**Background**

We sell construction toys to families and schools. Buyers want a walking toy that shows what light can do and that a child of about eight can build in an afternoon. The product is a solar powered walking dinosaur, sold as a kit. Its drive unit will also be the base for later toys in the range, so the child must be able to strip the dinosaur off it and reuse it.

**Goals**

- Walks on two legs on a smooth, level floor, powered only by light: direct sun or a 50 W halogen lamp. Shade stops it.
- Under the lamp, each foot takes 25 to 40 steps a minute.
- Stays upright at the higher speed of full sun.
- The mouth opens and shuts as it walks, and its tip moves at least 20 mm.
- The forelimbs are posed by hand and stay where they are set.
- The drive unit has a second, slower or faster turning output at its front, at 60 to 100 rpm under the lamp, and spare mounting points on both flanks for later toys.

**Constraints**

- Volume: 100,000 kits a year.
- Size, built and at any point of its step: at most 150 mm long, 60 mm wide and 95 mm high.
- Mass, built: at most 60 g.
- The buyer builds it by hand, without tools, screws or liquid glue.
- Legs and mouth come off by hand and go on again.
- Use: indoors, and outdoors in dry weather at 5 to 40 °C, in direct sun.

Processes, materials and suppliers are open.

## Design

**What the brief asks of the drive**

At the 60 g limit the toy weighs 0.060 × 9.81 = 0.59 N, and at every step one leg lifts nearly all of it. The supply is a small panel, so torque is scarce. Balance is the second problem: on two legs, the foot on the floor must always lie under the centre of mass.

**Walking and balance**

1. **Two legs, each the coupler of a four-bar linkage.** A thigh on a plain crank needs something to keep it upright. A slot would do it, but it rubs along its whole stroke. Instead an arm rises from the thigh to a rocker on a post at the front of the gearbox, so every joint is a pin. The throw is 4.3 mm and the cranks stand half a turn apart. With one foot flat, the other's toe is 6 mm up.

2. **U-shaped feet that reach under the body.** A foot only as wide as its outer rail would end 13.6 mm short of the middle plane, and the toy would fall inward. Two cross bars therefore run 11.6 mm past the middle plane. The hips are always 8.6 mm apart, so the two feet's bars circle each other without touching.

3. **The left rocker is the jaw.** A separate jaw link would add pieces and joints. With a 12.2 mm rocker arm the jaw swings 41°, which moves its tip, 35 mm from the post, by 2 × 35 × sin 20.7° = 25 mm. The right leg has a small rocker of its own. The right jaw half only plugs into the left one at the chin.

4. **The tail is the counterweight.** The head and panel, about 10 g, sit 36 mm ahead of the crank. The tail, also about 10 g, has its mass nearly 40 mm behind it. A steel weight would be one more piece, so the tail's wall grows from 1.3 mm at the front to 3.5 mm instead. I estimate that the centre of mass stays 13 mm behind the standing toe.

**From a fast motor to a slow crank**

5. **Supply and motor.** A 40 x 25 mm panel, 3 V open and 75 mA shorted, feeds a 7 x 14 mm coreless motor directly. The motor turns at 10,000 rpm at 1.2 V and draws 35 to 45 mA. There is no battery, board or switch.

6. **Four gear steps, 5 × 4 × 4 × 4 = 320:1.** The cranks turn at 10,000 / 320 = 31 rpm. Lifting the toy takes about 0.59 N × 4.3 mm = 2.5 mN m. The motor's 0.04 mN m gives 0.04 × 320 × 0.85⁴ = 6.7 mN m. With one 4:1 step fewer the cranks would run at 125 rpm with 0.04 × 80 × 0.85³ = 2.0 mN m, which is too fast and too weak.

7. **A folded train.** Laid out in line, the gears and motor would take 51 mm. The second compound gear idles on the crank shaft instead, between two standing pins, and train and motor fit in 30 mm of height. Three identical compound gears of 40 and 10 teeth do the work.

8. **Teeth.** The module is 0.4. At the peak crank torque of 10 mN m the last wheel, of 8 mm pitch radius, sees 1.25 N. Over its 1.2 mm width, with a form factor of about 0.3, that is 1.25 / (1.2 × 0.4 × 0.3) = 9 MPa, which is low for acetal: it bears some 20 to 30 MPa in fatigue. The teeth are made deep so that they stay in mesh with all bearing play taken up.

9. **Front output.** The last compound gear also drives a short shaft with a 26-tooth crown gear. This turns a 10-tooth pinion and a socket in the nose at 31 × 2.6 = 81 rpm. In the dinosaur the socket idles inside the head.

**Holding together without screws**

10. **Pegs and push fits.** The case and tail halves close on 2 mm pegs. Bores guide the peg first and grip by 0.1 mm only over the last 1.2 mm, which keeps the push short. Lugs across the seams let the halves be parted. A narrow slot in them would send a child for a knife, so theirs is 2 mm wide and open at both ends, for the edge of a coin: most small ones are 1.4 to 1.9 mm thick. On the 5.2 mm long lugs, a 20° twist of a 1.7 mm coin opens the seam by 5.2 × tan 20° + 1.7 / cos 20° - 2.0 = 1.7 mm, which is past the 1.2 mm of grip.

11. **Pivots that snap.** Each jaw post and crank pin is slit so that a springy tongue carries a 0.5 mm barb. On the jaw posts the barb is square and a fingernail presses it in. The crank pins' barbs lie deep in the thighs, out of reach, so their backs slope at 60° and a pull on the leg releases them.

12. **Head.** Two stiff keys slide behind rails on the gearbox nose and take the loads that lift or press the snout. Two hooks only stop the head from sliding off.

13. **Forearms** turn on split pins whose prongs press on their seats, so friction holds the pose. Barbs with square backs would lock them to the drive unit, so the backs slope at 45°. Each prong takes about 1 N to spring in by 0.4 mm; with a friction of 0.35 the forearm comes off at 2 × 1 × (1 + 0.35) / (1 - 0.35) = 4 N.

**Materials**

14. ABS for body, case, cranks and feet: it is tough enough for snaps, and it softens far above the air temperatures in the brief. How hot sun and lamp make the dark pieces is still to be measured. Acetal for gears, because it runs dry. Steel shafts, 2 mm thick, because the compound gears' pinions then keep only 0.5 mm of wall round their bores.

**Leads**

15. Two 0.6 mm leads run from the panel through a notched clip in the head, with slack to take the head off, into a gap in the gearbox's top seam. There a rib with tapering notches grips them before they reach the motor. Panel and motor are wired together, so a closed head would hang on the leads until the case was opened. A 1.2 mm slit through its nape lets them out, one after the other, once the panel is off its pads.

**Making**

- Case, head, jaw, legs, feet, tail, cranks, rocker, forearms, socket: injection moulded ABS. Most walls are 1.2 mm, with 1° of draft outside and 0.5° on most posts and bores.
- Gears and pinions: injection moulded acetal.
- Three round shafts and two hexagon shafts: cold headed steel, nickel plated. The hexagon ones have a collar as a stop for their 40-tooth wheels, which are pressed on before packing.
- Two foam pads, and a spare pair in the box: die-cut from double-sided tape.
- Bought: motor and panel, wired together.

**Assembly**

1. Slip the leads into the head through the slit in its nape and lay them in the clip, then stick in the pads and panel. Press on the motor pinion.
2. Lay the motor in the right case half. Stand the two idler pins and the long shaft in it, and press on the right crank.
3. Add the short shaft, then the compound gears, slowest first.
4. Lay in the nose shaft with its pinion and socket, then add the crown gear.
5. Close the left case half, whose funnels find the shafts. Press on the left crank, half a turn from the right one.
6. Snap on the forearms, tail and head.
7. Plug the feet to the legs and snap the legs on the cranks. Add the rocker, the left jaw and the right jaw.

To reuse the drive unit, unplug the right jaw, press in the barbs of the left jaw and rocker, and pull off the legs and forearms, then the head and tail. The head still hangs by the leads: to free it, push the panel off its pads with a finger through the front window of the head's deck, and slip the leads out through the slit. The case stays shut, and the panel stays with the motor for the next toy, where the spare pads can hold it.

**Check against the brief**

| Target | Verdict |
|---|---|
| 150 x 60 x 95 mm | Met: 136 x 53 mm standing, about 137 mm long as it nods, and up to 83 mm high during a step |
| 60 g | Met by estimate, 50 g; to be weighed |
| Walks by light alone, shade stops it | Torque suffices at the motor's rating, 6.7 against 2.5 mN m; the panel's current under the lamp is still to be measured, and the gait to be tested |
| 25 to 40 steps a minute | To be tested: 31 at 1.2 V, but the panel's voltage under the lamp, and the distance that gives 1.2 V, are still to be measured |
| Upright in full sun | Not shown: 70 rpm is too near my guessed limit of 75; to be tested, with a regulator if it falls |
| Mouth tip 20 mm | Met: 25 mm |
| Forelimbs hold their pose | Met: at 0.1 mm of spring the prongs' friction gives 2 × 0.25 N × 0.35 × 1.6 mm = 0.28 N mm, and a 0.2 g arm 15 mm long needs at most 0.03; wear to be tested |
| Front output 60 to 100 rpm | To be tested with the steps: 81 rpm at 1.2 V |
| Spare mounting points | Met: two spare posts on each flank |
| No tools, screws or liquid glue | Met; the pads are self-adhesive |
| Built by a child of eight | To be tested: the tightest fits may take 60 N |
| Legs and mouth off by hand | To be tested; I estimate 5 to 10 N for a leg |
| Drive unit stripped for reuse | To be tested: the forearms come off at about 4 N by estimate, and the 0.6 mm leads leave the head by a 1.2 mm slit with the case shut; how hard the panel's pads hold is still to be measured |
| 5 to 40 °C, dry, in sun | To be tested: push fits may relax when hot. UV embrittles plain ABS, so a stabilised grade must be chosen |
| 100,000 a year | Met: at a typical 30 s a shot, one cavity makes the three compound gears of every kit in 3 × 100,000 × 30 / 3600 = 2,500 h; not costed |

**Weak spots still open**

- In full sun the panel stays near 2.7 V, above the motor's rating, and the cranks reach 31 × 2.7 / 1.2 = 70 rpm. I expect the toy to fall above about 75 rpm. A regulator would cure both, at the price of a circuit; it isn't in the model yet, and without it the motor's life at 2.7 V must be proven.
- The hexagon lets the second crank go on in six positions, and only one is right. Shaft and crank still need a key or a mark.
- There is no clutch, so a leg forced by hand loads the teeth. That load must be worked out before release; if the teeth can't bear it, the train needs a slipping clutch.
- The tail's 3.5 mm wall cools slowly and may show sink marks. If a moulding trial shows them, the wall must be thinned and a steel weight added.

design.py (build123d, millimetres) builds the pieces and their assembly, and ends with product, the parts list, where each made piece names the folder of its shop programs. Its other words: bodies: what moves as one, the first standing still; joins: how the copies of a body hold; joints: a tree, each at 0 in the pose drawn; stops: copies that meet at the end of a range; loops: pins that close a linkage; couples: gears, screws, belts and cables; cables: drawn only; order: each copy with the way it comes from, and how far; show: about six seconds of the product at work; yearly: how many are made in a year; spec: the ratings, loads, sizes and flows of such a product; drives: what moves each axis; balances: it walks, flies, swims or balances. Part 1 of 2:

FILE: design.py
"""Solar walking dinosaur: a snap-together kit with one motor, a 320:1 gearbox and two four-bar legs."""

import functools
import math

from build123d import *


# Outlines are lists of corners (x, y) or (x, y, radius); a circle is (x, y, diameter).
# Flank pieces are drawn for the left side, z outward from the middle plane, and mirrored for the right.

# ---- Mouldings and fits
WALL = 1.2
DRAFT = 1.0
FINE_DRAFT = 0.5  # ribs, posts and bores
PLAY = 0.25  # running fits, on the diameter
GRIP = 0.1  # push fits, across narrow lands and ridges that crush
GRIP_LENGTH, GUIDE_PLAY = 1.2, 0.05  # a bore that the buyer pushes on grips so far back from the pin's tip
FLOAT = 0.1  # end float
LEAD_IN = 0.3
EDGE_R = 0.8
PEG_D, PEG_LENGTH = 2.0, 3.0
PEG_BOSS_D = {1: 3.2, -1: 4.0}  # pegs on the left halves, sockets on the right

# ---- Stance
CRANK_AT = (-2.0, 36.0)  # crank axis: x, height
CASE_TILT = 40  # nose up
HEAD_TILT = 5  # snout down
THROW = 4.3
CRANK_ANGLE = -80  # left crank pin; the right one is opposite
ROCKER_LENGTH, ROCKER_ANGLE = 12.2, 17  # jaw shut

# ---- Gears: 8 -> 40/10 -> 40/10 -> 40/10 -> 40; crown 26 -> 10
MODULE, PRESSURE_ANGLE = 0.4, 20
MOTOR_TEETH, PINION_TEETH, WHEEL_TEETH, CROWN_TEETH = 8, 10, 40, 26
SHIFT, BACKLASH = 0.5, 0.1
GEAR_PLAY, PIN_PLAY, JOURNAL_PLAY = 0.1, 0.05, 0.2  # on a turning shaft, on a standing pin, on a crank's sleeve
PINION_TOOTH, WHEEL_TOOTH = (0.8, 1.6), (1.35, 1.05)  # addendum and dedendum in modules: the teeth stay in mesh with all play taken up
NOSE_TOOTH = (0.8, 1.2)  # the crown's teeth are shorter than a wheel's
WHEEL_WIDTH, PINION_WIDTH, HUB_D = 1.2, 3.4, 4.0
GEAR_STEP = 3.1  # from wheel to wheel across the case
FIRST_WHEEL_Z = 5.2
SHAFT_WHEEL_Z = FIRST_WHEEL_Z - 3 * GEAR_STEP - FLOAT
SHAFT_WHEEL_HUB = (-1.8, 1.9)
CROWN_D, CROWN_BORE_D = 12.0, 10.0
CROWN_WEB, CROWN_HUB = (3.2, 4.4), (0.7, 5.9)
MOTOR_PINION_Z, MOTOR_PINION_WIDTH = 4.8, 3.0
NOSE_PINION_X, NOSE_PINION_WIDTH = -19.6, 4.4
NOSE_PINION_GRIP = 1.7  # its lands run under the whole mesh with the crown
SHAFT_D, SHAFT_LENGTH = 2.0, 18.0
HEX_FLATS, LONG_SHAFT_LENGTH = 1.8, 29.0
# Each hexagon shaft has a collar on which its wheel stops; the short one's also stops the crown, the long one's bears the second gear
COLLAR_Z = SHAFT_WHEEL_Z + SHAFT_WHEEL_HUB[1]
SHORT_COLLAR, LONG_COLLAR = (2.8, CROWN_HUB[0]), (3.4, FIRST_WHEEL_Z - GEAR_STEP - PINION_WIDTH - 2 * FLOAT)  # diameter, end
HEX_RIDGE = 0.4  # width of the ridge on each flat of a hexagon bore
SHAFT_CHAMFER = 0.2
MOTOR_D, MOTOR_LENGTH, MOTOR_FACE_Z = 7.0, 14.0, 4.4
MOTOR_SHAFT_D, MOTOR_SHAFT_LENGTH = 1.0, MOTOR_PINION_Z + MOTOR_PINION_WIDTH - MOTOR_FACE_Z  # both pinions are pressed flush with their shafts' ends
RATIO = WHEEL_TEETH / MOTOR_TEETH * (WHEEL_TEETH / PINION_TEETH) ** 3
MOTOR_RPM = 10000
MOTOR_RATED, MOTOR_PEAK = 0.04e-3, 0.06e-3  # N m; the panel's 75 mA sets the peak
TORQUE_GAIN = RATIO * 0.85**4  # four meshes of 85% each


def polar(length, angle, origin=(0, 0)):
    return (origin[0] + length * math.cos(math.radians(angle)), origin[1] + length * math.sin(math.radians(angle)))


def bearing(a, b):
    return math.degrees(math.atan2(b[1] - a[1], b[0] - a[0]))


def apex(a, reach_a, b, reach_b):
    """The point at these distances from a and b, left of the line from a to b."""
    base = math.dist(a, b)
    return polar(reach_a, bearing(a, b) + math.degrees(math.acos((base**2 + reach_a**2 - reach_b**2) / (2 * base * reach_a))), a)


def turned(point, angle, origin=(0, 0)):
    return polar(math.hypot(*point[:2]), bearing((0, 0), point) + angle, origin)


# ---- Gearbox: x toward the tail, y up, origin on the crank axis
CENTRES = MODULE * (WHEEL_TEETH + PINION_TEETH) / 2
CRANK_AXIS = (0, 0)
SHORT_AXIS = (-15.3, 8.0)
UPPER_AXIS = polar(CENTRES, 93)
LOWER_AXIS = apex(CRANK_AXIS, CENTRES, SHORT_AXIS, CENTRES)
MOTOR_AXIS = polar(MODULE * (WHEEL_TEETH + MOTOR_TEETH) / 2, 48, UPPER_AXIS)
CASE_Z, NOSE_Z, BRACKET_Z = 10.0, 6.0, 13.2
CASE_BACK, CASE_TOP, CASE_BOTTOM, CASE_FRONT, CASE_CHIN = 10.8, 23.3, -11.5, -35.0, -4.4
NOSE_FRONT, NOSE_TOP, NOSE_CHAMFER = -40.0, 19.0, 3.0
CASE_BEVEL = 0.8  # round the flank
CASE = [(CASE_BACK, CASE_TOP, 1.8), (-13, CASE_TOP, 2), (-23, 18.3, 4), (CASE_FRONT, 10.3, 2), (CASE_FRONT, CASE_CHIN, 1.8),
        (-22, CASE_CHIN, 1), (-16, CASE_BOTTOM, 2), (7, CASE_BOTTOM, 2), (CASE_BACK, -7.5, 2)]
NOSE = [(-22, NOSE_TOP - 2), (-25, NOSE_TOP), (NOSE_FRONT + NOSE_CHAMFER, NOSE_TOP), (NOSE_FRONT, NOSE_TOP - NOSE_CHAMFER), (NOSE_FRONT, 1), (-34, -3), (-22, -3)]
NOSE_RAIL_X, NOSE_RAIL_Z = -38.2, 6.8  # the head's keys slide down behind it
NOSE_RAIL = [(NOSE_RAIL_X - WALL, 1.6), (NOSE_RAIL_X, 1.6), (NOSE_RAIL_X, 10.2), (NOSE_RAIL_X - LEAD_IN, 11), (NOSE_RAIL_X - WALL, 11)]
BRACKET = [(CASE_FRONT, 5.2, 1.8), (CASE_FRONT, CASE_CHIN, 1.8), (-25.5, CASE_CHIN, 1.8), (-25.5, 5.2, 1.8)]
BULGE = {1: (3.8, 14.0, 13.0), -1: (1.0, 12.0, 14.2)}  # over the motor, left and right: front, bottom, height
SIDE_WINDOWS = [[(-3, 19.6), (0.2, 19.6), (0.2, 21.8), (-3, 21.8)], [(-2.6, 13), (0.2, 13), (0.2, 14.8), (-2.6, 14.8)]]
SHOULDER = [(-34.2, 4), (-25.8, 4), (-25.8, 12.6, 1.5), (-28.6, 13.2, 1.5), (-34.2, 9.6, 1.5)]  # low step over the bracket
SIDE_RING, SIDE_RING_BORE = (-13.4, 14.5, 6.2), 4.0
SIDE_RIBS = [[(-9.4, 16.5), (-8.4, 16.5), (-8.4, 22), (-9.4, 22)], [(-5.2, 18.6), (-4.2, 18.6), (-4.2, 22), (-5.2, 22)], [(-9, 19), (-4.6, 19), (-4.6, 20), (-9, 20)]]
RELIEF = 0.5  # height of rings, ribs and caps on the flank
POST_D, POST_BORE = 4.4, 2.2
# Two slits part a springy tongue from each post; on the jaw's posts it has a square barb, which a fingernail presses in
TONGUE_SLIT, TONGUE_ANGLE, SPARE_SLIT_DEPTH = 0.7, 45, 2.7
BARB, BARB_WIDTH, BARB_LENGTH, BARB_FLOAT = 0.5, 2.4, 1.4, 0.15
HIP_BARB_ANGLE, HIP_SLIT_DEPTH = 60, 6.0  # a crank pin's barb lies deep in the thigh: its back slopes and lets go to a pull on the leg
JAW_POST, JAW_POST_WINDOW = (-30.0, -2.0), 5.4  # the window reaches so far from the post's axis
CROSS_POST, CROSS_POST_Z = (-24.0, 17.3), 20.0
REAR_POST, REAR_POST_Z = (0.3, 17.2), 17.0
TOP_LUG, TOP_LUG_BORE, TOP_LUG_FOOT, TOP_LUG_Z = (2.3, 26.0, 5.8), 3.0, 4.6, 3.2
CASE_LUGS = [(-15.6, 22.1, 25.5), (-3.6, CASE_BOTTOM, 180)]  # slotted lugs across the seam, to prise it open: x, y and angle of the foot
LUG_LENGTH, LUG_HEIGHT, LUG_Z, LUG_WAIST_Z, LUG_SLOT_Z = 5.2, 2.0, 2.8, 2.2, 1.0  # the slot takes the edge of a coin
CASE_PEGS = [(-22.6, -1.9), (7.6, -7.6), (-17, 18.7), (-28.6, 16.3)]
BOSS_D = 4.4
SHAFT_BOSS_Z, WHEEL_CLEARANCE = 6.1, 0.4
JOURNAL_BOSS_Z, SHAFT_FLOOR_Z = FIRST_WHEEL_Z + WHEEL_WIDTH + WHEEL_CLEARANCE, SHAFT_LENGTH / 2 + LEAD_IN
SHAFT_FUNNEL = {1: 0.6, -1: LEAD_IN}  # the left half has to find four standing shafts at once
LEAD_NOTCH = (-11.5, -9.0, 4.2)  # from, to, depth
MOTOR_SLEEVE, MOTOR_SLEEVE_Z = [(1.3, 12.3, 4), (10.2, 12.3), (10.2, 22.7, WALL), (5.4, 22.7), (5.4, 19), (1.3, 19)], 5.0
MOTOR_SEAT = 2.6  # length of the four lands that grip the can
MOTOR_SADDLE = (6.6, 53)  # rib that backs the can against the tooth force: reach and angle
MOTOR_STOP = [(8.8, 16.5), (10.2, 16.5), (10.2, 17.7), (8.8, 17.7)]
LEAD_CHANNEL = [(2.4, 18), (5, 18), (5, 21.9), (2.4, 21.9)]
SLEEVE_CORE = [(7.6, 18.4), (9.4, 18.4), (9.4, 21.8, 0.6), (7.6, 21.8)]  # hollows the corner beside the motor
LEAD_RIB_X, LEAD_RIB_YS = -4.0, (20.0, 21.2)  # the leads' grip in the gearbox
NOSE_RIBS = (-24.2, -35.9)  # rear faces of the nose shaft's two bearing ribs
CLIP, CLIP_Z = (14.8, 2.3), 2.0  # holds the tail below, across the seam
FORK, FORK_ZS = (14.4, 16.0), (7.9, 9.7)  # holds the tail above, one at each flank
CLIP_PIN_D, CLIP_PRONG, CLIP_BARB = 2.4, 0.9, 0.3
ARM_PIVOT = (-29.0, -7.4)
ARM_EAR_R, ARM_EAR_ROOT, ARM_EAR_Z, ARM_SEAT, ARM_SEAT_D = 2.9, 3.5, 2.4, 1.5, 3.2
ARM_PIN_FLATS, ARM_SLIT, ARM_BARB, ARM_BARB_LENGTH = 2.7, 1.2, 0.3, 1.7  # a split snap pin, flat where it cannot spring
ARM_BARB_ANGLE = 45  # the barbs' backs slope and let go to a pull on the forearm
ARM_SQUEEZE = 0.1  # each prong springs so far against the ear's seat and keeps the forearm where it is set

# ---- Nose socket: along the nose axis, from its tip
SOCKET_TIP, SOCKET_D, SOCKET_BORE, SOCKET_DEPTH = -45.5, 6.0, 4.0, 6.0
SOCKET_FLANGE_D, SOCKET_FLANGE, SOCKET_STEM_D, SOCKET_LENGTH = 8.0, (6.9, 8.2), 4.4, 16.0
SOCKET_SLIT, SOCKET_SLIT_ROOT, SOCKET_GRIP = 1.2, 10.4, 2.0  # the stem's end is two jaws that spring on the shaft
SOCKET_FLOOR = NOSE_PINION_X - SHAFT_LENGTH - SOCKET_TIP  # the shaft stops on the floor of a blind bore

# ---- Crank
CRANK_D, CRANK_Z, CRANK_BOSS_Z, CRANK_PIN_WINDOW = 18.0, 10.7, 15.1, 3.1
CRANK_SLEEVE_Z = 7.9  # the hub runs on into the case and is the journal
CRANK_VENT_D = 1.0  # the shaft's end stops on the shoulder round it
CRANK_BOSS = [(-4.8, -5.6, 4.6), (7.4, -4.6, 3.6), (7.4, 4.6, 3.6), (-4.8, 5.6, 4.6)]

# ---- Leg: origin on the hip, left foot standing
LEG_Z, THIGH_Z, THIGH_DOME_R, THIGH_CROWN = 15.3, 26.2, 42.0, (-3.5, 0.5)
THIGH = [(10.6, 2.4, 1.8), (5.5, 10.5, 18), (-2.5, 15.8, 4), (-12.2, 11.8, 12), (-18, 0, 20), (-16.4, -10.6, 2.4), (-4.8, -18, 1.8), (3.6, -8.6, 30)]
THIGH_BEVEL = (5.5, -8.5, 24.6, 20.6, 42)  # cone over the front edge: centre, radius at its foot, height of its foot, slope
HIP_TUBE_D, HIP_RECESS_D, HIP_RECESS_Z = 8.8, 6.8, 22.6
LEG_ARM_WIDTHS, LEG_ARM_Z = (7.0, 5.0), 18.3
BARREL_D, BARREL_BORE, BARREL_Z = 5.0, 2.4, 11.4
LEG_PIN_D, LEG_PIN_Z = 2.8, 21.3
SHIN_Z = 22.0
SHIN = [(-3.6, -12.5), (-7.4, -22, 8), (-12, -25.6, 4), (-15.6, -26.4, 0.8), (-15.8, -28), (-2, -28), (6.4, -15, 3), (2.8, -9.6, 1.5)]
SHIN_ROOM = [(-2.4, -13), (-6.4, -22.6, 9), (-9.6, -26), (-2.2, -26), (5, -15, 1.8), (2.4, -11.2, 0.5)]
TOE = [(-9.6, -28), (-9.6, -25.6), (-13, -24.3, 3), (-17, -25.3, 1.4), (-18, -28)]
TOE_PLAN = [(-8, LEG_Z - 1), (-8, 21), (-15.4, 21, 2), (-18.2, 18.2, 1.5), (-18.2, LEG_Z - 1)]
SHIN_PAD = [(-5.8, -22.6), (-4.6, -25.8), (-1.8, -25), (-0.8, -22.2), (-3.2, -20.6)]
TAB_XS, TAB_SIZE, TAB_WIDTH, TAB_LENGTH = (-9.4, -5.2), 2.2, 5.0, 2.8

# ---- Foot: origin under the hip, on the middle plane
FOOT_FRONT, FOOT_BACK, FOOT_OUT, FOOT_IN = -18.2, 27.6, -22.2, 11.6
RAIL_WIDTH, RAIL_PAD_Y, BAR_WIDTH, BAR_HEIGHT = 5.6, -13.6, 5.0, 2.4

# ---- Jaw and rocker: origin on the post
JAW_Z, JAW_IN_Z, JAW_BOSS_D, JAW_BOSS_Z = 18.3, 13.5, 7.0, 19.5
JAW_BEAM = [(-4.5, -5.9, 8), (-37, -6.5), (-37, -0.1), (-15.6, 0.9, 0.5), (-13.9, -1.2, 0.6), (-12.4, -0.9, 0.6), (-6.8, 8.1, 1.6)][::-1]
JAW_EAR = {1: [(1.2, -4.6, 3), (3.6, 0, 3), (1.8, 4.5, 3), (1.4, 8.9, 1.8)], -1: [(-0.4, -5, 1.6), (-0.4, 4), (-1.6, 8.6, 1.8)]}
JAW_PLAN = [(-35.3, -2), (-34.6, 8, 20), (-32, 14.8, 2), (-22, JAW_Z, 8), (8, JAW_Z), (8, -2)]
JAW_RAKE = [(-7, 1.9), (-3, 0.4), (1, 0), (10, 0)]  # height, set-back of the chin
JAW_MOUTH = [(-27, -3), (-26.2, 10.5, 1.5), (-22, JAW_IN_Z, 2), (20, JAW_IN_Z), (20, -3)]
JAW_SOCKET = (-18.4, -2.7, 4.8)  # for the kit's other forms
CHIN_TONGUE, CHIN_TONGUE_LENGTH = (-33.0, -31.0, -4.5, -1.5), 5.0  # from x to x, from y to y
CHIN_X = {1: CHIN_TONGUE[1] + FLOAT / 2, -1: CHIN_TONGUE[1] + WALL}  # where the hollow ends, left and right
CHIN_CORE_Z = 7.2
# The rocker's arm, x along it: a plate by the post, a leaning step, and the eye further out
ROCKER_STEP, STEP_LEAN = ((5.0, -2.9), (7.3, 2.9)), 3
ROCKER_EYE = [(5.6, -2.8), (11, -3.2, 3), (15.3, -1.8, 2.4), (14.7, 2.9, 2.4), (7.9, 2.8)]
EYE_Z = LEG_ARM_Z + 2 * FLOAT

# ---- Tail: x rearward, y up, origin on the crank axis
# Stations: top x, y; bottom x, y; half widths at the flank and at the belly; place of the crease from the top
TAIL = [(23.5, 13.2, 3, -10.8, 13.6, 9, 0.55), (29.5, 9.8, 14.5, -17.6, 13.2, 8.2, 0.55), (35.5, 5.8, 26.5, -19.5, 12.4, 7.4, 0.55), (42.3, 3.2, 39, -18.2, 11.2, 6.4, 0.53),
        (51, 3.9, 52, -13, 8.8, 5.2, 0.6), (60, 6.9, 63, -3.2, 5.9, 4, 0.66), (68.6, 10.2, 71, 6.8, 3.2, 2.3, 0.55)]
TAIL_WALLS = (1.3, 1.5, 2.4, 3.5, 3.5, 3.4, 1.8)  # at each station: the thick rear is the counterweight
TAIL_GROOVE_STATION, GROOVE_WIDTH, GROOVE_DEPTH = 3, 0.6, 0.3
TAIL_SCOOP, SCOOP_FLOOR_Z = (CASE_BACK + 0.4, 11.6, 10.4), 11.2  # in the gearbox's frame
TAIL_OPENING_Y, TAIL_OPENINGS = 22.7, [(19.0, 7.0), (25.0, 2.2)]  # in the top, to x of the gearbox's frame, half width
TAIL_PEGS, TAIL_PEG_ZS = [(28.4, 1.8), (52.0, -3.0)], (10.5, 6.5)
TAIL_LUGS = [(45.6, 3.0, 3), (11.4, -16.1, 152)]
TAIL_DIMPLES = [((15.2, 23.2, 1.0), 12.2), ((13.6, 0.2, 1.0), 10.3)]  # circle in the gearbox's frame, height of its floor

# ---- Forearm: origin on its pin
UPPER_ARM = [(-1.8, 1.8, 1.7), (-1.8, -8.6), (1.8, -8.6), (1.8, 1.8, 1.7)]
FOREARM = [(-1.2, -7.4), (-4.6, -10.9), (-4.8, -14.2), (-3.4, -15), (-3.2, -13), (0, -12.9), (3.5, -9, 0.6), (2.2, -7.4)]
UPPER_ARM_Z, FOREARM_Z = 12.0, 12.5  # a millimetre inside the jaw, which floats and cocks on its post

# ---- Head: origin in the middle of the panel, x rearward, z up
PANEL_LENGTH, PANEL_WIDTH, PANEL_BASE, PANEL_DOME, PANEL_BEVEL = 40.0, 25.0, 1.6, 0.8, 2.2
PAD_LENGTH, PAD_WIDTH, PAD_THICKNESS, PAD_AT = 18.0, 5.0, 1.0, (6.0, 9.8)
DECK_Z = -PANEL_BASE - PAD_THICKNESS
RECESS_BACK = 22.5
# Plan at three heights: z; snout; front corner x, y; cheek x, y; rear corner x, y; nape
HEAD_PLANS = [(-20.5, -30.0, -26.0, 17.0, -12.7, 18.9, 27.0, 16.2, 29.2),
              (-9, -29.4, -25.3, 16.8, -12.1, 18.5, 26.0, 15.9, 28.3),
              (3.5, -25.2, -21.8, 16.0, -11.4, 18.1, 24.6, 15.5, 26.6)]
HEAD_SLOPE = ((18.4, -6.7), (14.6, 2.7))  # the facet under the brows: y, z
HEAD_CROWN = [(-32, -1.2), (-20, -0.1, 60), (-3, 0, 1), (-0.5, 2.9, 1.2), (13, 2.6, 60), (32, -1.6)]
HEAD_HEM = [(-50, -17.6), (-28, -17.6), (-12.6, -18.4), (-3, -18.5, 1), (1.6, -15, 1), (9.8, -14.8, 1), (16.4, -8.4, 2), (24.5, -10.9, 2), (50, -10.9)]
HEM_NOTCH = (-6.9, -18.3, 2.4)
RIM_CORE_Z = -2.0  # the rim round the recess is hollow up to here
CHEEK_GROOVE_X, EYE_AT, EYE_RADIUS = 3.5, (2.6, -2.3), 3.0
SNOUT_STEP = (7.8, 5.6, -3.8)  # half widths at the top and the foot, z of the foot
NAPE_NOTCH = [(-7, -8), (7, -8), (9, -12), (-9, -12)]
# Two keys slide down between the nose's rails and the gearbox's front wall, and take what lifts or presses the snout
KEY_XS, KEY_Y, KEY_THICKNESS, KEY_END_Z, KEY_GUSSET_Z = (5.8, 9.4), 7.0, 1.6, -21.0, -9.0
BRIDGE_XS = (9.6, 12.2)  # between the middle and the rear window
DECK_WINDOWS = [(-17, -7.5, 10, 0.8), (-2.9, -0.5, 2.4, 0.8), (2, BRIDGE_XS[0], KEY_Y, 0)]  # from, to, half width, corner
DECK_RAILS = (-19.3, -5.6, 17)
HOOK_X, HOOK_WIDTH, HOOK_CATCH_Z, HOOK_END_Z, HOOK_BARB = 19.0, 4.0, -10.2, -12.4, 0.6
HOOK_THICKNESS, HOOK_BACK_ANGLE = 1.0, 60
SEATS = [(BRIDGE_XS[0] + 2 * FLOAT, BRIDGE_XS[1] - FLOAT, 3.6, 5.8, -12.6), (22.2, 23.6, 3.6, 7.3, -9.8)]  # from x to x, from y to y, down to z
NOSE_SEAT = (17.6, -5.2)  # where the middle of the nose's chamfer lies in the head
LEAD_D, SOLDER_AT = 0.6, (4.5, 1.5)
LEAD_CLIP_X, LEAD_CLIP_WIDTH = sum(BRIDGE_XS) / 2, 6.0
LEAD_SLIT = 1.2  # through the nape: lets the leads out of the head once the panel is off
VEE_MOUTH, VEE_ROOT, VEE_DEPTH = 0.7, 0.3, 0.8  # a notch that wedges one lead

# ---- Places that follow from the sizes
HEAD_TURN = CASE_TILT + HEAD_TILT
HEAD_ORIGIN = turned((-NOSE_SEAT[0], -NOSE_SEAT[1]), HEAD_TURN, (NOSE_FRONT + NOSE_CHAMFER / 2, NOSE_TOP - NOSE_CHAMFER / 2))
POST_AT = turned(JAW_POST, -CASE_TILT, CRANK_AT)
ARM_AT = turned(ARM_PIVOT, -CASE_TILT, CRANK_AT)
LEFT_HIP, RIGHT_HIP = polar(THROW, CRANK_ANGLE, CRANK_AT), polar(-THROW, CRANK_ANGLE, CRANK_AT)
LEFT_EYE = polar(ROCKER_LENGTH, ROCKER_ANGLE, POST_AT)
LEG_PIN = (LEFT_EYE[0] - LEFT_HIP[0], LEFT_EYE[1] - LEFT_HIP[1])
RIGHT_EYE = apex(POST_AT, ROCKER_LENGTH, RIGHT_HIP, math.hypot(*LEG_PIN))
SOLE = min(corner[1] for corner in SHIN)
RAIL_HEIGHT = LEFT_HIP[1] + SOLE
RUNNING_BORE = SHAFT_D + GEAR_PLAY
HIP_BARB_RISE = (BARB - FLOAT) / math.tan(math.radians(HIP_BARB_ANGLE))


# ---- Sketches and features
def sketch(shape, z=0.0, inset=0.0, plane=Plane.XY):
    """A circle or an outline with round corners at height z of the plane, drawn in by inset."""
    plane = plane.offset(z)
    if isinstance(shape, tuple):
        return Face(Wire.make_circle(shape[2] / 2 - inset, plane.shift_origin(plane.from_local_coords(shape[:2]))))
    if sum(a[0] * b[1] - a[1] * b[0] for a, b in zip(shape, shape[1:] + shape[:1])) < 0:
        shape = shape[::-1]
    points, corners = [Vector(*corner[:2]) for corner in shape], []
    for k, point in enumerate(points):
        come, go = (point - points[k - 1]).normalized(), (points[(k + 1) % len(points)] - point).normalized()
        turn = math.atan2(come.cross(go).Z, come.dot(go))
        inward = Vector(0, 0, 1).cross(come + go).normalized()
        point += inward * (inset / math.cos(turn / 2))
        if len(shape[k]) > 2 and shape[k][2]:
            radius = max(shape[k][2] - math.copysign(1, turn) * inset, 0.2)
            leg, rise = radius * math.tan(abs(turn) / 2), math.copysign(radius / math.cos(turn / 2) - radius, turn)
            corners.append([plane.from_local_coords(p) for p in (point - come * leg, point + inward * rise, point + go * leg)])
        else:
            corners.append([plane.from_local_coords(point)])
    edges = []
    for corner, following in zip(corners, corners[1:] + corners[:1]):
        edges += [Edge.make_three_point_arc(*corner)] if len(corner) > 1 else []
        edges.append(Edge.make_line(corner[-1], following[0]))
    return Face(Wire(edges))


def drafted(shape, root, tip, draft=DRAFT, inset=0.0, plane=Plane.XY):
    """The shape extruded from root to tip, where it is smaller by the draft."""
    foot = sketch(shape, root, inset, plane)
    if not draft:
        return Solid.extrude(foot, plane.z_dir * (tip - root))
    return Solid.make_loft([foot.outer_wire(), sketch(shape, tip, inset + taper(tip - root, draft), plane).outer_wire()], ruled=True)


def taper(length, draft=DRAFT):
    return abs(length) * math.tan(math.radians(draft))


def boss(*sizes, **more):
    add(drafted(*sizes, **more))


def pocket(*sizes, **more):
    add(drafted(*sizes, **more), mode=Mode.SUBTRACT)


def trim(*sizes, **more):
    add(drafted(*sizes, **more), mode=Mode.INTERSECT)


def lead_in(shape, mouth, way, size=LEAD_IN):
    """Chamfers the mouth of a hole that runs from there along z, the given way."""
    pocket(shape, mouth, mouth + way * size, 45, -size)


def peg(shape, root, tip, draft=0.0, inset=0.0):
    """A pin with a chamfered tip."""
    neck = tip - math.copysign(LEAD_IN, tip - root)
    boss(shape, root, neck, draft, inset)
    boss(shape, neck, tip, 35, inset + taper(neck - root, draft))


def lobed(diameter, centre=(0, 0), grip=GRIP):
    """A bore that grips a round pin on four lands"""
    land, half = (diameter - grip) / 2, diameter / 8
    quarter = [(land, -half), (land, half), polar(diameter / 2 + GRIP, 28), polar(diameter / 2 + GRIP, 62)]
    return [corner for k in range(4) for corner in placed(quarter, 90 * k, centre)]


def ridged(x0, x1, y0, y1, grip=GRIP):
    """A hole that grips a flat tab on a ridge in each long side and guides its ends"""
    middle, outline = ((x0 + x1) / 2, (y0 + y1) / 2), []
    for k in range(4):
        depth, length = ((x1 - x0) / 2, (y1 - y0) / 2)[::-1 if k % 2 else 1]
        land = depth + (-grip if length > depth else GUIDE_PLAY) / 2
        outline += placed([(land, -length / 3), (land, length / 3), (depth + GRIP / 2, length + GRIP / 2)], 90 * k, middle)
    return outline


def push_bore(outline, sizes, mouth, tip, floor, length=GRIP_LENGTH):
    """A guide from the mouth, then a ramp up to the lands, which grip the pin near its tip and run on to the floor."""
    seat, guide, way = outline(*sizes), outline(*sizes, grip=-GUIDE_PLAY), math.copysign(1, tip - mouth)
    lands = tip - way * length
    ramp = lands - way * LEAD_IN
    pocket(guide, mouth, ramp, 0)
    add(Solid.make_loft([sketch(guide, ramp).outer_wire(), sketch(seat, lands).outer_wire()], ruled=True), mode=Mode.SUBTRACT)
    pocket(seat, lands, floor, 0)


def socket(centre, mouth, floor):
    """A straight seat for a peg, cored on with draft behind it."""
    seat = lobed(PEG_D, centre)
    push_bore(lobed, (PEG_D, centre), mouth, mouth + PEG_LENGTH, mouth + PEG_LENGTH + LEAD_IN)
    pocket(seat, mouth + PEG_LENGTH + LEAD_IN, floor)
    lead_in(seat, mouth, 1)


def rectangle(x0, x1, y0, y1, radius=0):
    return [(x0, y0, radius), (x1, y0, radius), (x1, y1, radius), (x0, y1, radius)]


def hexagon(flats):
    return [polar(flats / math.sqrt(3), 60 * k) for k in range(6)]


def ridged_hexagon(flats, grip=GRIP):
    """A hole that grips a hexagon shaft on a ridge along each flat; the flats carry the torque."""
    wide = max(flats, flats - grip)
    flat = [(wide / 2, -HEX_RIDGE / 2), ((flats - grip) / 2, 0), (wide / 2, HEX_RIDGE / 2), polar(wide / math.sqrt(3), 30)]
    return [corner for k in range(6) for corner in placed(flat, 30 + 60 * k)]


def hexagon_bore(mouth, floor, by_hand=True):
    """A hub that the maker presses on grips over its whole length."""
    if by_hand:
        push_bore(ridged_hexagon, (HEX_FLATS,), mouth, floor, floor)
    else:
        pocket(ridged_hexagon(HEX_FLATS), mouth, floor, 0)
    pocket((0, 0, HEX_FLATS + 2 * LEAD_IN), mouth, mouth + math.copysign(LEAD_IN + FLOAT, floor - mouth), 45)


def placed(shape, angle, origin=(0, 0)):
    """The circle or outline turned about its origin and moved."""
    return (*turned(shape, angle, origin), *shape[2:]) if isinstance(shape, tuple) else [placed(corner, angle, origin) for corner in shape]


def lug_slot(x, y, angle):
    return placed(rectangle(-LUG_LENGTH / 2 - FLOAT, LUG_LENGTH / 2 + FLOAT, RELIEF, LUG_HEIGHT + 1), angle, (x, y))


def pry_lug(x, y, angle):
    """Half of a waisted lug across a seam; a coin twisted in its open slot parts the pegged halves."""
    half = LUG_LENGTH / 2
    boss(placed(rectangle(-half, half, -WALL / 2, LUG_HEIGHT, LEAD_IN), angle, (x, y)), 0, LUG_WAIST_Z, 0)
    for start in (-half, half - WALL):
        boss(placed(rectangle(start, start + WALL, -WALL / 2, LUG_HEIGHT, LEAD_IN), angle, (x, y)), 0, LUG_Z, 0)
    pocket(lug_slot(x, y, angle), 0, LUG_SLOT_Z, 0)


def slit_bore(centre, tip, floor, slit_end):
    """A post's bore, and the two slits that part a tongue from its +y side."""
    pocket((*centre, POST_BORE), tip, floor, FINE_DRAFT)
    for way in (1, -1):
        pocket(placed(rectangle(0, POST_D / 2 + BARB, -TONGUE_SLIT / 2, TONGUE_SLIT / 2), 90 + way * TONGUE_ANGLE, centre), tip, slit_end, FINE_DRAFT)


def barb_window(centre, start, catch, reach):
    """The room along a tongue, through which the core reaches up to the barb."""
    x, y = centre
    half = BARB_WIDTH / 2 + 2 * FLOAT
    window = [(x - half, y), (x + half, y), (x + half, y + reach, EDGE_R), (x - half, y + reach, EDGE_R)]
    return drafted(window, catch, start, -FINE_DRAFT) - drafted((x, y, POST_D - 2 * FLOAT), catch, start, FINE_DRAFT)


def snap_post(centre, root, hub_end, window_start, window_reach, pulls_off=False):
    """A hollow pivot whose tongue snaps out behind the hub that turns on it; where the hub pulls off, the tongue is shorter and its barb's back slopes."""
    x, y = centre
    catch = hub_end + BARB_FLOAT
    crest, tip, barb = catch + HIP_BARB_RISE * pulls_off, catch + BARB_LENGTH, (x, y + BARB, POST_D)
    peg((x, y, POST_D), root - WALL / 2, tip, FINE_DRAFT)
    add(barb_window(centre, window_start, crest, window_reach), mode=Mode.SUBTRACT)
    ramp = drafted(barb, crest, crest + LEAD_IN, 0) + drafted(barb, crest + LEAD_IN, tip, 35)
    if pulls_off:
        ramp += drafted(barb, crest, catch - LEAD_IN, HIP_BARB_ANGLE)
    add(ramp & drafted(rectangle(x - BARB_WIDTH / 2, x + BARB_WIDTH / 2, y, y + POST_D), root, tip, 0))
    slit_bore(centre, tip, root, tip - HIP_SLIT_DEPTH if pulls_off else root)


def lead_vee(x, y, mouth, way):
    """A notch across a rib at x, sunk from its mouth along z, the given way."""
    root = mouth + way * VEE_DEPTH
    pocket([(y - VEE_MOUTH / 2, mouth), (y + VEE_MOUTH / 2, mouth), (y + VEE_ROOT / 2, root), (y - VEE_ROOT / 2, root)], x - WALL, x + WALL, 0, plane=ALONG)


def edges_between(part, first, second):
    """The edges in which a face of the first kind meets one of the second."""
    others = {edge for face in part.faces() if second(face) and not first(face) for edge in face.edges()}
    return [edge for face in part.faces() if first(face) for edge in face.edges() if edge in others]


def handed(part, side):
    return part if side > 0 else part.mirror(Plane.XY)


ACROSS = Plane.XZ  # outlines of x and z, extruded toward -y
ALONG = Plane.YZ  # outlines of y and z, extruded toward +x


# ---- Gears and shafts
def spur(teeth, z, tooth=None):
    """An involute wheel with a tooth on +x; pinions are shifted out and wheels in."""
    shift, angle = (SHIFT if teeth < WHEEL_TEETH else -SHIFT), math.radians(PRESSURE_ANGLE)
    pitch = MODULE * teeth / 2
    addendum, dedendum = tooth or (PINION_TOOTH if shift > 0 else WHEEL_TOOTH)
    base, root, tip = pitch * math.cos(angle), pitch + MODULE * (shift - dedendum), pitch + MODULE * (shift + addendum)
    thickness = MODULE * (math.pi / 2 + 2 * shift * math.tan(angle)) - BACKLASH / 2

    def flank(radius, way, k):
        roll = math.acos(min(base / radius, 1))
        half = thickness / (2 * pitch) + math.tan(angle) - angle - math.tan(roll) + roll
        return (*polar(radius, 360 * k / teeth + way * math.degrees(half)), z)

    # A pinion's flank runs straight in from the base circle, to clear the wheel's tips
    foot, edges = base if shift > 0 else root, []
    radii = (foot, (max(root, base) + tip) / 2, tip)
    for k in range(teeth):
        gap = [flank(foot, 1, k), *([flank(root, 1, k), flank(root, -1, k + 1)] if foot > root else []), flank(foot, -1, k + 1)]
        edges += [Edge.make_three_point_arc(*(flank(r, -1, k) for r in radii)), Edge.make_line(flank(tip, -1, k), flank(tip, 1, k)),
                  Edge.make_three_point_arc(*(flank(r, 1, k) for r in radii[::-1])), *(Edge.make_line(a, b) for a, b in zip(gap, gap[1:]))]
    return Face(Wire(edges))


def make_motor_pinion():
    with BuildPart() as pinion:
        extrude(spur(MOTOR_TEETH, 0), MOTOR_PINION_WIDTH)
        push_bore(lobed, (MOTOR_SHAFT_D,), 0, MOTOR_PINION_WIDTH, MOTOR_PINION_WIDTH)
        lead_in(lobed(MOTOR_SHAFT_D), 0, 1, LEAD_IN / 2)
    return pinion.part


def make_nose_pinion():
    with BuildPart() as pinion:
        extrude(spur(PINION_TEETH, 0, NOSE_TOOTH), NOSE_PINION_WIDTH)
        push_bore(lobed, (SHAFT_D,), NOSE_PINION_WIDTH, 0, 0, NOSE_PINION_GRIP)
        lead_in(lobed(SHAFT_D), NOSE_PINION_WIDTH, -1, LEAD_IN / 2)
    return pinion.part


def make_compound_gear():
    with BuildPart() as gear:
        extrude(spur(WHEEL_TEETH, 0), WHEEL_WIDTH)
        extrude(spur(PINION_TEETH, -PINION_WIDTH), PINION_WIDTH)
        pocket((0, 0, RUNNING_BORE), -PINION_WIDTH, WHEEL_WIDTH, 0)
        lead_in((0, 0, RUNNING_BORE), -PINION_WIDTH, 1)
        lead_in((0, 0, RUNNING_BORE), WHEEL_WIDTH, -1)
    return gear.part


def make_shaft_wheel():
    with BuildPart() as wheel:
        extrude(spur(WHEEL_TEETH, 0), WHEEL_WIDTH)
        for end in SHAFT_WHEEL_HUB:
            boss((0, 0, HUB_D), WHEEL_WIDTH / 2, end)
        hexagon_bore(*SHAFT_WHEEL_HUB[::-1], by_hand=False)
    return wheel.part


def make_crown_gear():
    """Its teeth point to -z; the nose pinion's axis crosses at z = 0."""
    datum = MODULE * (PINION_TEETH / 2 + SHIFT)
    root, tip = datum + 1.25 * MODULE, datum - 0.9 * MODULE
    half = (math.pi * MODULE / 2 - 1.5 * BACKLASH) / 2
    flanks = [(way * (half + (z - datum) * math.tan(math.radians(PRESSURE_ANGLE))), z) for way, z in ((-1, root), (-1, tip), (1, tip), (1, root))]
    with BuildPart() as crown:
        boss((0, 0, CROWN_D), root, CROWN_WEB[1], 0)
        with PolarLocations(0, CROWN_TEETH):
            boss(flanks, CROWN_BORE_D / 2 - WALL / 4, CROWN_D / 2, 0, plane=ALONG)
        trim((0, 0, CROWN_D), 0, CROWN_WEB[1], 0)
        pocket((0, 0, CROWN_BORE_D), 0, CROWN_WEB[0], 0)
        for end in CROWN_HUB:
            boss((0, 0, HUB_D), sum(CROWN_WEB) / 2, end)
        hexagon_bore(*CROWN_HUB)
    return crown.part


def shaft(length, collar=None):
    """A round shaft, or with a collar a hexagon one, which keeps round corners to run on."""
    with BuildPart() as bar:
        Cylinder(SHAFT_D / 2, length)
        chamfer(bar.edges().filter_by(GeomType.CIRCLE), SHAFT_CHAMFER)
        if collar:
            trim(hexagon(HEX_FLATS), -length, length, 0)
            boss((0, 0, collar[0]), COLLAR_Z, collar[1], 0)
    return bar.part


def make_round_shaft():
    return shaft(SHAFT_LENGTH)


def make_short_shaft():
    return shaft(SHAFT_LENGTH, SHORT_COLLAR)


def make_long_shaft():
    return shaft(LONG_SHAFT_LENGTH, LONG_COLLAR)


def make_nose_socket():
    with BuildPart() as nose:
        boss((0, 0, SOCKET_D), SOCKET_FLANGE[0], 0, FINE_DRAFT)
        boss((0, 0, SOCKET_FLANGE_D), *SOCKET_FLANGE, 0)
        boss((0, 0, SOCKET_STEM_D), SOCKET_FLANGE[1], SOCKET_LENGTH)
        pocket((0, 0, SOCKET_BORE), 0, SOCKET_DEPTH, FINE_DRAFT)
        lead_in((0, 0, SOCKET_BORE), 0, 1)
        # Behind the lands the bore widens as the stem does, so the jaws can spring off the mould's pin
        pocket(placed(lobed(SHAFT_D), 45), SOCKET_LENGTH - SOCKET_GRIP, SOCKET_FLOOR, -DRAFT)
        pocket(placed(lobed(SHAFT_D), 45), SOCKET_LENGTH - SOCKET_GRIP, SOCKET_LENGTH, 0)
        lead_in(placed(lobed(SHAFT_D), 45), SOCKET_LENGTH, -1, LEAD_IN / 2)
        pocket(rectangle(-SOCKET_D, SOCKET_D, -SOCKET_SLIT / 2, SOCKET_SLIT / 2), SOCKET_LENGTH, SOCKET_SLIT_ROOT, FINE_DRAFT)
    return nose.part


def make_motor():
    with BuildPart() as can:
        boss((0, 0, MOTOR_D), 0, -MOTOR_LENGTH, 0)
        chamfer(can.edges().filter_by(GeomType.CIRCLE), LEAD_IN)
        pocket((0, 0, MOTOR_SHAFT_D + 0.05), 0, 2 - MOTOR_LENGTH, 0)
    return can.part


def make_motor_rotor():
    with BuildPart() as rotor:
        boss((0, 0, MOTOR_SHAFT_D), 2 - MOTOR_LENGTH, MOTOR_SHAFT_LENGTH, 0)
    return rotor.part


# ---- Gearbox case
def case_chambers(side):
    """Outline and height of each chamber of a case half."""
    front, bottom, height = BULGE[side]
    return [(CASE, CASE_Z), (NOSE, NOSE_Z), (BRACKET, BRACKET_Z), (rectangle(front, CASE_BACK, bottom, CASE_TOP, 1.8), height)]


def clip(x, y):
    """Two prongs on the rear wall that snap over a pin of the tail."""
    out, mouth, end = CLIP_PIN_D / 2 + CLIP_PRONG, CLIP_PIN_D / 2 - CLIP_BARB, x + CLIP_PIN_D * 0.8
    half = [(CASE_BACK - WALL / 2, out), (end, out, 0.5), (end, mouth + 0.5), (end - 0.8, mouth), (x, mouth), (x, mouth + 0.2), (CASE_BACK + LEAD_IN, mouth + 0.2)]
    return [(p[0], y + p[1], *p[2:]) for p in half] + [(p[0], y - p[1], *p[2:]) for p in half[::-1]]


def wheel_room(axis, start, end):
    return drafted((*axis, 2 * CENTRES), start, end, FINE_DRAFT)


def gear_boss(axis, tip, neighbour=None, wheel_z=0.0):
    """A shaft's boss inside the wall; where the neighbour's wheel passes, only its far half stands."""
    body = drafted((*axis, BOSS_D), CASE_Z - WALL, tip, FINE_DRAFT)
    if neighbour:
        body -= wheel_room(neighbour, tip - 1, wheel_z + WHEEL_CLEARANCE)
    add(body)


def nose_bore(x0, x1, diameter):
    return drafted((SHORT_AXIS[1], 0, diameter), x0, x1, 0, plane=ALONG)


HOOK_BACK = 1 / math.tan(math.radians(HOOK_BACK_ANGLE))
HOOK_WINDOW = placed(rectangle(HOOK_X - HOOK_WIDTH / 2 - FLOAT, HOOK_X + HOOK_WIDTH / 2 + FLOAT, HOOK_END_Z - FLOAT, HOOK_CATCH_Z - HOOK_BACK * FLOAT / 2), HEAD_TURN, HEAD_ORIGIN)
JOURNAL_D, JOURNAL_FLOOR_Z = HUB_D + JOURNAL_PLAY, CRANK_SLEEVE_Z - 2 * FLOAT
LEAD_GAP = rectangle(*LEAD_NOTCH[:2], CASE_TOP - 2 * WALL, CASE_TOP + 1)
FORK_ROOM = rectangle(CASE_BACK - 2 * FLOAT, FORK[0] + CLIP_PIN_D, FORK[1] - CLIP_PIN_D, FORK[1] + CLIP_PIN_D)  # lets the core form the fork
ARM_EAR = placed([(-ARM_EAR_R, ARM_EAR_ROOT), (-ARM_EAR_R, -ARM_EAR_R, 2.7), (ARM_EAR_R, -ARM_EAR_R, 2.7), (ARM_EAR_R, ARM_EAR_ROOT)], 0, ARM_PIVOT)
ARM_ROOM = rectangle(ARM_EAR[0][0] - WALL, ARM_EAR[2][0] + WALL, ARM_EAR[1][1] - 2 * WALL, CASE_CHIN + 0.15)


def case_half(side):
    inner = CASE_Z - WALL
    first, second, third = (FIRST_WHEEL_Z - k * GEAR_STEP for k in range(3))
    # Bosses that keep each gear on its level: axis, bore, face, and the neighbour whose wheel passes, with its height
    if side > 0:
        faces = [(first + WHEEL_WIDTH + FLOAT,), (second + WHEEL_WIDTH + FLOAT, UPPER_AXIS, first + WHEEL_WIDTH), (third + WHEEL_WIDTH + FLOAT, CRANK_AXIS, second + WHEEL_WIDTH)]
    else:
        faces = [(PINION_WIDTH + FLOAT - first, CRANK_AXIS, -SHAFT_WHEEL_Z), (SHAFT_BOSS_Z,), (PINION_WIDTH + FLOAT - third,)]
    bosses = [(UPPER_AXIS, SHAFT_D + PIN_PLAY, *faces[0]), (CRANK_AXIS, SHAFT_D + PLAY, *faces[1]), (LOWER_AXIS, SHAFT_D + PIN_PLAY, *faces[2]), (SHORT_AXIS, RUNNING_BORE, SHAFT_BOSS_Z)]
    with BuildPart() as case:
        for outline, height in case_chambers(side):
            bevel = CASE_BEVEL if outline is CASE else LEAD_IN
            boss(outline, 0, height - bevel)
            boss(outline, height - bevel, height, 45, taper(height - bevel))
        # Posts and lugs, which the kit's other forms share
        boss((*CROSS_POST, POST_D + 2 * FLOAT), 0, CROSS_POST_Z, FINE_DRAFT)
        boss((*REAR_POST, POST_D - 2 * FLOAT), inner, REAR_POST_Z, FINE_DRAFT)
        boss(TOP_LUG, 0, TOP_LUG_Z)
        boss(rectangle(TOP_LUG[0] - TOP_LUG_FOOT / 2, TOP_LUG[0] + TOP_LUG_FOOT / 2, CASE_TOP - WALL / 2, TOP_LUG[1]), 0, TOP_LUG_Z)
        for lug in CASE_LUGS:
            pry_lug(*lug)
        boss(NOSE_RAIL, NOSE_Z - WALL, NOSE_RAIL_Z)
        for shape in (SHOULDER, SIDE_RING, *SIDE_RIBS, (*CRANK_AXIS, JOURNAL_D + 2 * WALL), *((*axis, BOSS_D) for axis in (SHORT_AXIS, UPPER_AXIS, LOWER_AXIS))):
            boss(shape, inner, CASE_Z + RELIEF)
        for centre, ends in ((CLIP, (0, CLIP_Z)), (FORK, FORK_ZS)):
            boss(clip(*centre), *ends, 0)
            pocket((*centre, CLIP_PIN_D), *ends, 0)
        pocket(FORK_ROOM, FORK_ZS[0], -1, -FINE_DRAFT)
        # Ear for the forearm
        boss(ARM_EAR, 0, CASE_Z)
        pocket(ARM_ROOM, ARM_EAR_Z, -1, -FINE_DRAFT)
        for outline, height in case_chambers(side):
            pocket(outline, 0, height - WALL, inset=WALL)
        # The right half's rib wedges the leads, and the left one shuts them in
        boss(rectangle(LEAD_RIB_X - WALL / 2, LEAD_RIB_X + WALL / 2, LEAD_RIB_YS[0] - WALL, CASE_TOP - WALL / 2), 0, inner + WALL / 2, -FINE_DRAFT)
        for axis, _, *face in bosses:
            gear_boss(axis, *face)
        boss((*CRANK_AXIS, JOURNAL_D + 2 * WALL), inner, JOURNAL_BOSS_Z, FINE_DRAFT)
        if side > 0:
            boss(MOTOR_STOP, MOTOR_FACE_Z + FLOAT / 2, BULGE[1][2] - WALL / 2, -FINE_DRAFT)
            boss(placed(rectangle(MOTOR_D / 2 + FLOAT, MOTOR_SADDLE[0], -WALL / 2, WALL / 2), MOTOR_SADDLE[1], MOTOR_AXIS), 0, BULGE[1][2] - WALL / 2, -FINE_DRAFT)
        else:
            # Sleeve for the motor, with room for its leads behind it
            floor, back = BULGE[-1][2] - WALL, MOTOR_LENGTH - MOTOR_FACE_Z
            boss(MOTOR_SLEEVE, inner, MOTOR_SLEEVE_Z, FINE_DRAFT)
            boss(case_chambers(side)[-1][0], inner, floor, 0, WALL / 2)
            pocket((*MOTOR_AXIS, MOTOR_D + FLOAT), back - MOTOR_SEAT, 0, -FINE_DRAFT)
            land = (MOTOR_D - GRIP) / 2
            add(drafted((*MOTOR_AXIS, MOTOR_D + FLOAT), back - MOTOR_SEAT, back, 0) & drafted(placed(rectangle(-land, land, -land, land), -10, MOTOR_AXIS), 0, back, 0), mode=Mode.SUBTRACT)
            pocket((*MOTOR_AXIS, MOTOR_D - WALL), back, floor)
            for channel in (LEAD_CHANNEL, SLEEVE_CORE):
                pocket(channel, 0, floor, FINE_DRAFT)
            pocket(LEAD_GAP, 0, LEAD_NOTCH[2])
            for y in LEAD_RIB_YS:
                lead_vee(LEAD_RIB_X, y, 0, 1)
        # Bores with a lead-in; a boss that is cut away has a second where it is whole again
        for axis, bore, face, *passing in bosses:
            pocket((*axis, bore), SHAFT_FLOOR_Z, face, -FINE_DRAFT)
            lead_in((*axis, bore + 2 * taper(SHAFT_FLOOR_Z - face, FINE_DRAFT)), face, 1, SHAFT_FUNNEL[side])
            if passing:
                mouth = passing[1] + WHEEL_CLEARANCE
                add(drafted((*axis, bore + 2 * SHAFT_FUNNEL[side]), mouth, mouth + SHAFT_FUNNEL[side], 45) & wheel_room(passing[0], mouth, SHAFT_FLOOR_Z), mode=Mode.SUBTRACT)
        pocket((*CRANK_AXIS, JOURNAL_D), CASE_Z + RELIEF, JOURNAL_FLOOR_Z, FINE_DRAFT)
        lead_in((*CRANK_AXIS, JOURNAL_D), CASE_Z + RELIEF, -1)
        # Half bearings of the nose shaft and its socket
        for x, top, bore in zip(NOSE_RIBS, (inner, NOSE_Z - WALL), (RUNNING_BORE, SOCKET_STEM_D + PLAY)):
            boss(rectangle(x - WALL, x, SHORT_AXIS[1] - 4, SHORT_AXIS[1] + 4), 0, top + WALL / 2, -FINE_DRAFT)
            add(nose_bore(x - 1.5 * WALL, x + WALL / 2, bore), mode=Mode.SUBTRACT)
        add(nose_bore(NOSE_FRONT - 1, NOSE_FRONT + 1.5 * WALL, SOCKET_D + PLAY), mode=Mode.SUBTRACT)
        # Pegs on the left half, their sockets on the right
        for centre in CASE_PEGS:
            top = (NOSE_Z if centre == CASE_PEGS[-1] else CASE_Z) - WALL / 2
            boss((*centre, PEG_BOSS_D[side]), 0, top, -FINE_DRAFT)
            if side > 0:
                peg((*centre, PEG_D), 0, -PEG_LENGTH)
            else:
                socket(centre, 0, top - WALL / 2)
        # Openings
        for centre, top, floor in ((CROSS_POST, CROSS_POST_Z, CASE_Z), (REAR_POST, REAR_POST_Z, CASE_Z + RELIEF)):
            slit_bore(centre, top, floor, top - SPARE_SLIT_DEPTH)
        snap_post(JAW_POST, BRACKET_Z, JAW_BOSS_Z, BRACKET_Z - WALL, JAW_POST_WINDOW)
        pocket((*TOP_LUG[:2], TOP_LUG_BORE), TOP_LUG_Z, 0)
        pocket((*SIDE_RING[:2], SIDE_RING_BORE), inner, CASE_Z + RELIEF, 0)
        for window in SIDE_WINDOWS:
            pocket(window, inner, CASE_Z + RELIEF, 0)
        pocket(HOOK_WINDOW, NOSE_Z - WALL, NOSE_Z, 0)
        relief = (*ARM_PIVOT, ARM_SEAT_D + 2 * ARM_SQUEEZE + FLOAT)
        pocket((*ARM_PIVOT, ARM_SEAT_D), ARM_EAR_Z, CASE_Z, 0)
        pocket(relief, ARM_EAR_Z + ARM_SEAT + LEAD_IN, CASE_Z, -FINE_DRAFT)
        pocket(relief, ARM_EAR_Z + ARM_SEAT + LEAD_IN, ARM_EAR_Z + ARM_SEAT, 30)
        lead_in(relief, CASE_Z, -1)
    return handed(case.part, side)


def make_left_case():
    return case_half(1)


def make_right_case():
    return case_half(-1)


def make_crank():
    """A rimmed disc with a hollow, egg-shaped boss and a sleeve that runs in the case; its pin lies on +x."""
    top = CRANK_Z + WALL
    with BuildPart() as crank:
        boss((0, 0, CRANK_D), CRANK_Z, top + RELIEF)
        pocket((0, 0, CRANK_D - 2 * WALL), top + RELIEF, top)
        boss(CRANK_BOSS, top, CRANK_BOSS_Z - LEAD_IN)
        boss(CRANK_BOSS, CRANK_BOSS_Z - LEAD_IN, CRANK_BOSS_Z, 45, taper(CRANK_BOSS_Z - LEAD_IN - top))
        pocket(CRANK_BOSS, CRANK_Z, CRANK_BOSS_Z - WALL, inset=WALL)
        boss((0, 0, HUB_D), CRANK_Z, CRANK_BOSS_Z - WALL, -DRAFT)
        peg((0, 0, HUB_D), CRANK_Z, CRANK_SLEEVE_Z, FINE_DRAFT)
        snap_post((THROW, 0), CRANK_BOSS_Z, HIP_RECESS_Z, CRANK_Z, CRANK_PIN_WINDOW, pulls_off=True)
        hexagon_bore(CRANK_SLEEVE_Z, LONG_SHAFT_LENGTH / 2)
        pocket((0, 0, CRANK_VENT_D), CRANK_Z, CRANK_BOSS_Z, 0)
    return crank.part

# ---- Legs and feet
def thigh(inset=0.0):
    """The thigh's outer body, or with an inset the room inside it."""
    x, y, radius, foot, slope = THIGH_BEVEL
    with BuildPart() as body:
        boss(THIGH, LEG_Z - bool(inset), THIGH_Z + 1, 3, inset - taper(bool(inset), 3))
        with Locations((*THIGH_CROWN, THIGH_Z - THIGH_DOME_R)):
            Sphere(THIGH_DOME_R - inset, rotation=(90, 0, 0), mode=Mode.INTERSECT)
        with Locations((x, y, foot - 8)):
            Cone(radius + taper(8, slope) - inset / math.cos(math.radians(slope)), radius - taper(8, slope) - inset / math.cos(math.radians(slope)), 16,
                 align=(Align.CENTER, Align.CENTER, Align.MIN), mode=Mode.INTERSECT)
    return body.part


def leg(side):
    reach, lean = math.hypot(*LEG_PIN), bearing((0, 0), LEG_PIN)
    wide, narrow = (width / 2 for width in LEG_ARM_WIDTHS)
    with BuildPart() as limb:
        add(thigh())
        fillet([edge for edge in limb.edges() if edge.bounding_box().min.Z > LEG_Z + 1], EDGE_R)
        boss(SHIN, LEG_Z, SHIN_Z - 0.6)
        boss(SHIN, SHIN_Z - 0.6, SHIN_Z, 45, taper(SHIN_Z - 0.6 - LEG_Z))
        add(drafted(TOE, LEG_Z, SHIN_Z) & drafted(TOE_PLAN, 0, 40, 0, plane=ACROSS))
        boss(SHIN_PAD, SHIN_Z - 0.6, SHIN_Z + RELIEF, 20)
        boss(placed([(12, -wide), (reach, -narrow + FLOAT), (reach, narrow - FLOAT), (12, wide)], lean), LEG_Z, LEG_ARM_Z)
        boss((*LEG_PIN, BARREL_D), LEG_Z, LEG_ARM_Z)
        peg((*LEG_PIN, BARREL_D), LEG_Z, BARREL_Z, DRAFT)
        peg((*LEG_PIN, LEG_PIN_D), LEG_ARM_Z, LEG_PIN_Z)
        pocket((*LEG_PIN, BARREL_BORE), BARREL_Z, LEG_ARM_Z - WALL)
        add(thigh(WALL) - drafted((0, 0, HIP_TUBE_D), THIGH_Z, LEG_Z - 2), mode=Mode.SUBTRACT)
        add(drafted(SHIN_ROOM, LEG_Z, SHIN_Z - WALL) - drafted(THIGH, LEG_Z, THIGH_Z, -DRAFT), mode=Mode.SUBTRACT)
        pocket((0, 0, POST_D + PLAY), LEG_Z, THIGH_Z, FINE_DRAFT)
        lead_in((0, 0, POST_D + PLAY), LEG_Z, 1)
        pocket((0, 0, HIP_RECESS_D), THIGH_Z + 1, HIP_RECESS_Z)
        for x in TAB_XS:
            boss(rectangle(x - TAB_SIZE / 2, x + TAB_SIZE / 2, SOLE - TAB_LENGTH, SOLE + WALL / 2, LEAD_IN), LEG_Z, LEG_Z + TAB_WIDTH, 0)
    return handed(limb.part, side)


def make_left_leg():
    return leg(1)


def make_right_leg():
    return leg(-1)


def foot(side):
    inner = FOOT_OUT + RAIL_WIDTH
    rail = [(FOOT_FRONT, FOOT_OUT + 1.5), (FOOT_FRONT + 1.5, FOOT_OUT), (FOOT_BACK - 1.5, FOOT_OUT), (FOOT_BACK, FOOT_OUT + 1.5), (FOOT_BACK, RAIL_PAD_Y, 0.8), (FOOT_BACK - 6.5, RAIL_PAD_Y),
            (FOOT_BACK - 10, inner), (1, inner), (-2, RAIL_PAD_Y), (FOOT_FRONT, RAIL_PAD_Y, 0.8)]
    with BuildPart() as frame:
        boss(rail, 0, RAIL_HEIGHT - RELIEF)
        boss(rail, RAIL_HEIGHT - RELIEF, RAIL_HEIGHT, 45, taper(RAIL_HEIGHT - RELIEF))
        bars = [rectangle(x, x + BAR_WIDTH, inner, FOOT_IN, 1.3) for x in (FOOT_FRONT + 0.3, FOOT_BACK - BAR_WIDTH - 0.8)]
        for bar in bars:
            boss(bar, 0, BAR_HEIGHT - 0.9)
            boss(bar, BAR_HEIGHT - 0.9, BAR_HEIGHT, 45, taper(BAR_HEIGHT - 0.9))
            pocket(rectangle(bar[0][0], bar[1][0], RAIL_PAD_Y - WALL, FOOT_IN, 1.8), 0, BAR_HEIGHT - WALL, inset=WALL)
        sockets = drafted(rectangle(TAB_XS[0] - TAB_SIZE / 2 - WALL, TAB_XS[1] + TAB_SIZE / 2 + WALL, FOOT_OUT, 0), RAIL_HEIGHT, -1)
        add(drafted(rail, 0, RAIL_HEIGHT - WALL, inset=WALL) - sockets, mode=Mode.SUBTRACT)
        for x in TAB_XS:
            tab = (x - TAB_SIZE / 2, x + TAB_SIZE / 2, -LEG_Z - TAB_WIDTH, -LEG_Z)
            push_bore(ridged, tab, RAIL_HEIGHT, RAIL_HEIGHT - TAB_LENGTH, 0)
            lead_in(ridged(*tab), RAIL_HEIGHT, -1)
    return frame.part if side > 0 else frame.part.mirror(Plane.XZ)


def make_left_foot():
    return foot(1)


def make_right_foot():
    return foot(-1)


# ---- Jaw and rocker
def jaw_body(side, inset=0.0):
    """Half a jaw as a solid, or with an inset the room inside it."""
    with BuildPart() as body:
        loft([sketch([(corner[0] + back * (corner[0] < -25), *corner[1:]) for corner in JAW_PLAN], -height, inset, ACROSS) for height, back in JAW_RAKE])
        trim(JAW_BEAM + JAW_EAR[side], 0 - bool(inset), JAW_Z + 1, inset=inset)
    return body.part


def past_step(angle, start, z0, z1):
    """All that lies beyond the rocker's leaning step, from start behind its near face."""
    (x0, y0), (x1, y1) = ROCKER_STEP
    beyond = placed(rectangle(start, 14, -6, 13), bearing((x0, y0), (x1, y1)) - 90, (x0, y0))
    return drafted(placed(beyond, angle), z0, z1, STEP_LEAN)


def rocker_arm(angle):
    """Boss on the post, and a cranked arm to the eye that takes the leg's pin."""
    strip = placed(rectangle(0, ROCKER_LENGTH, ROCKER_STEP[0][1], ROCKER_STEP[1][1]), angle)
    top = EYE_Z + WALL
    boss((0, 0, JAW_BOSS_D + 0.2), JAW_IN_Z, JAW_BOSS_Z - LEAD_IN)
    boss((0, 0, JAW_BOSS_D), JAW_BOSS_Z - LEAD_IN, JAW_BOSS_Z, 45)
    add(drafted(strip, JAW_IN_Z, JAW_IN_Z + WALL, FINE_DRAFT) + (drafted(strip, JAW_IN_Z, top, FINE_DRAFT) & past_step(angle, 0, JAW_IN_Z, top)) - past_step(angle, WALL, JAW_IN_Z, top))
    boss(placed(ROCKER_EYE, angle), EYE_Z, top, 0)
    for hole, mouth, end, draft in (((0, 0, POST_D + PLAY), JAW_IN_Z, JAW_BOSS_Z, FINE_DRAFT), ((*polar(ROCKER_LENGTH, angle), LEG_PIN_D + PLAY), EYE_Z, top, 0)):
        pocket(hole, mouth, end, draft)
        lead_in(hole, mouth, 1)


RIGHT_EAR_Z = JAW_IN_Z + WALL + 1.0  # the rocker's plate swings under the right ear, clear of it with all float taken up
RIGHT_EAR = rectangle(-6, 20, -20, 20)
EAR_NOTCH_D = JAW_BOSS_D + 0.6
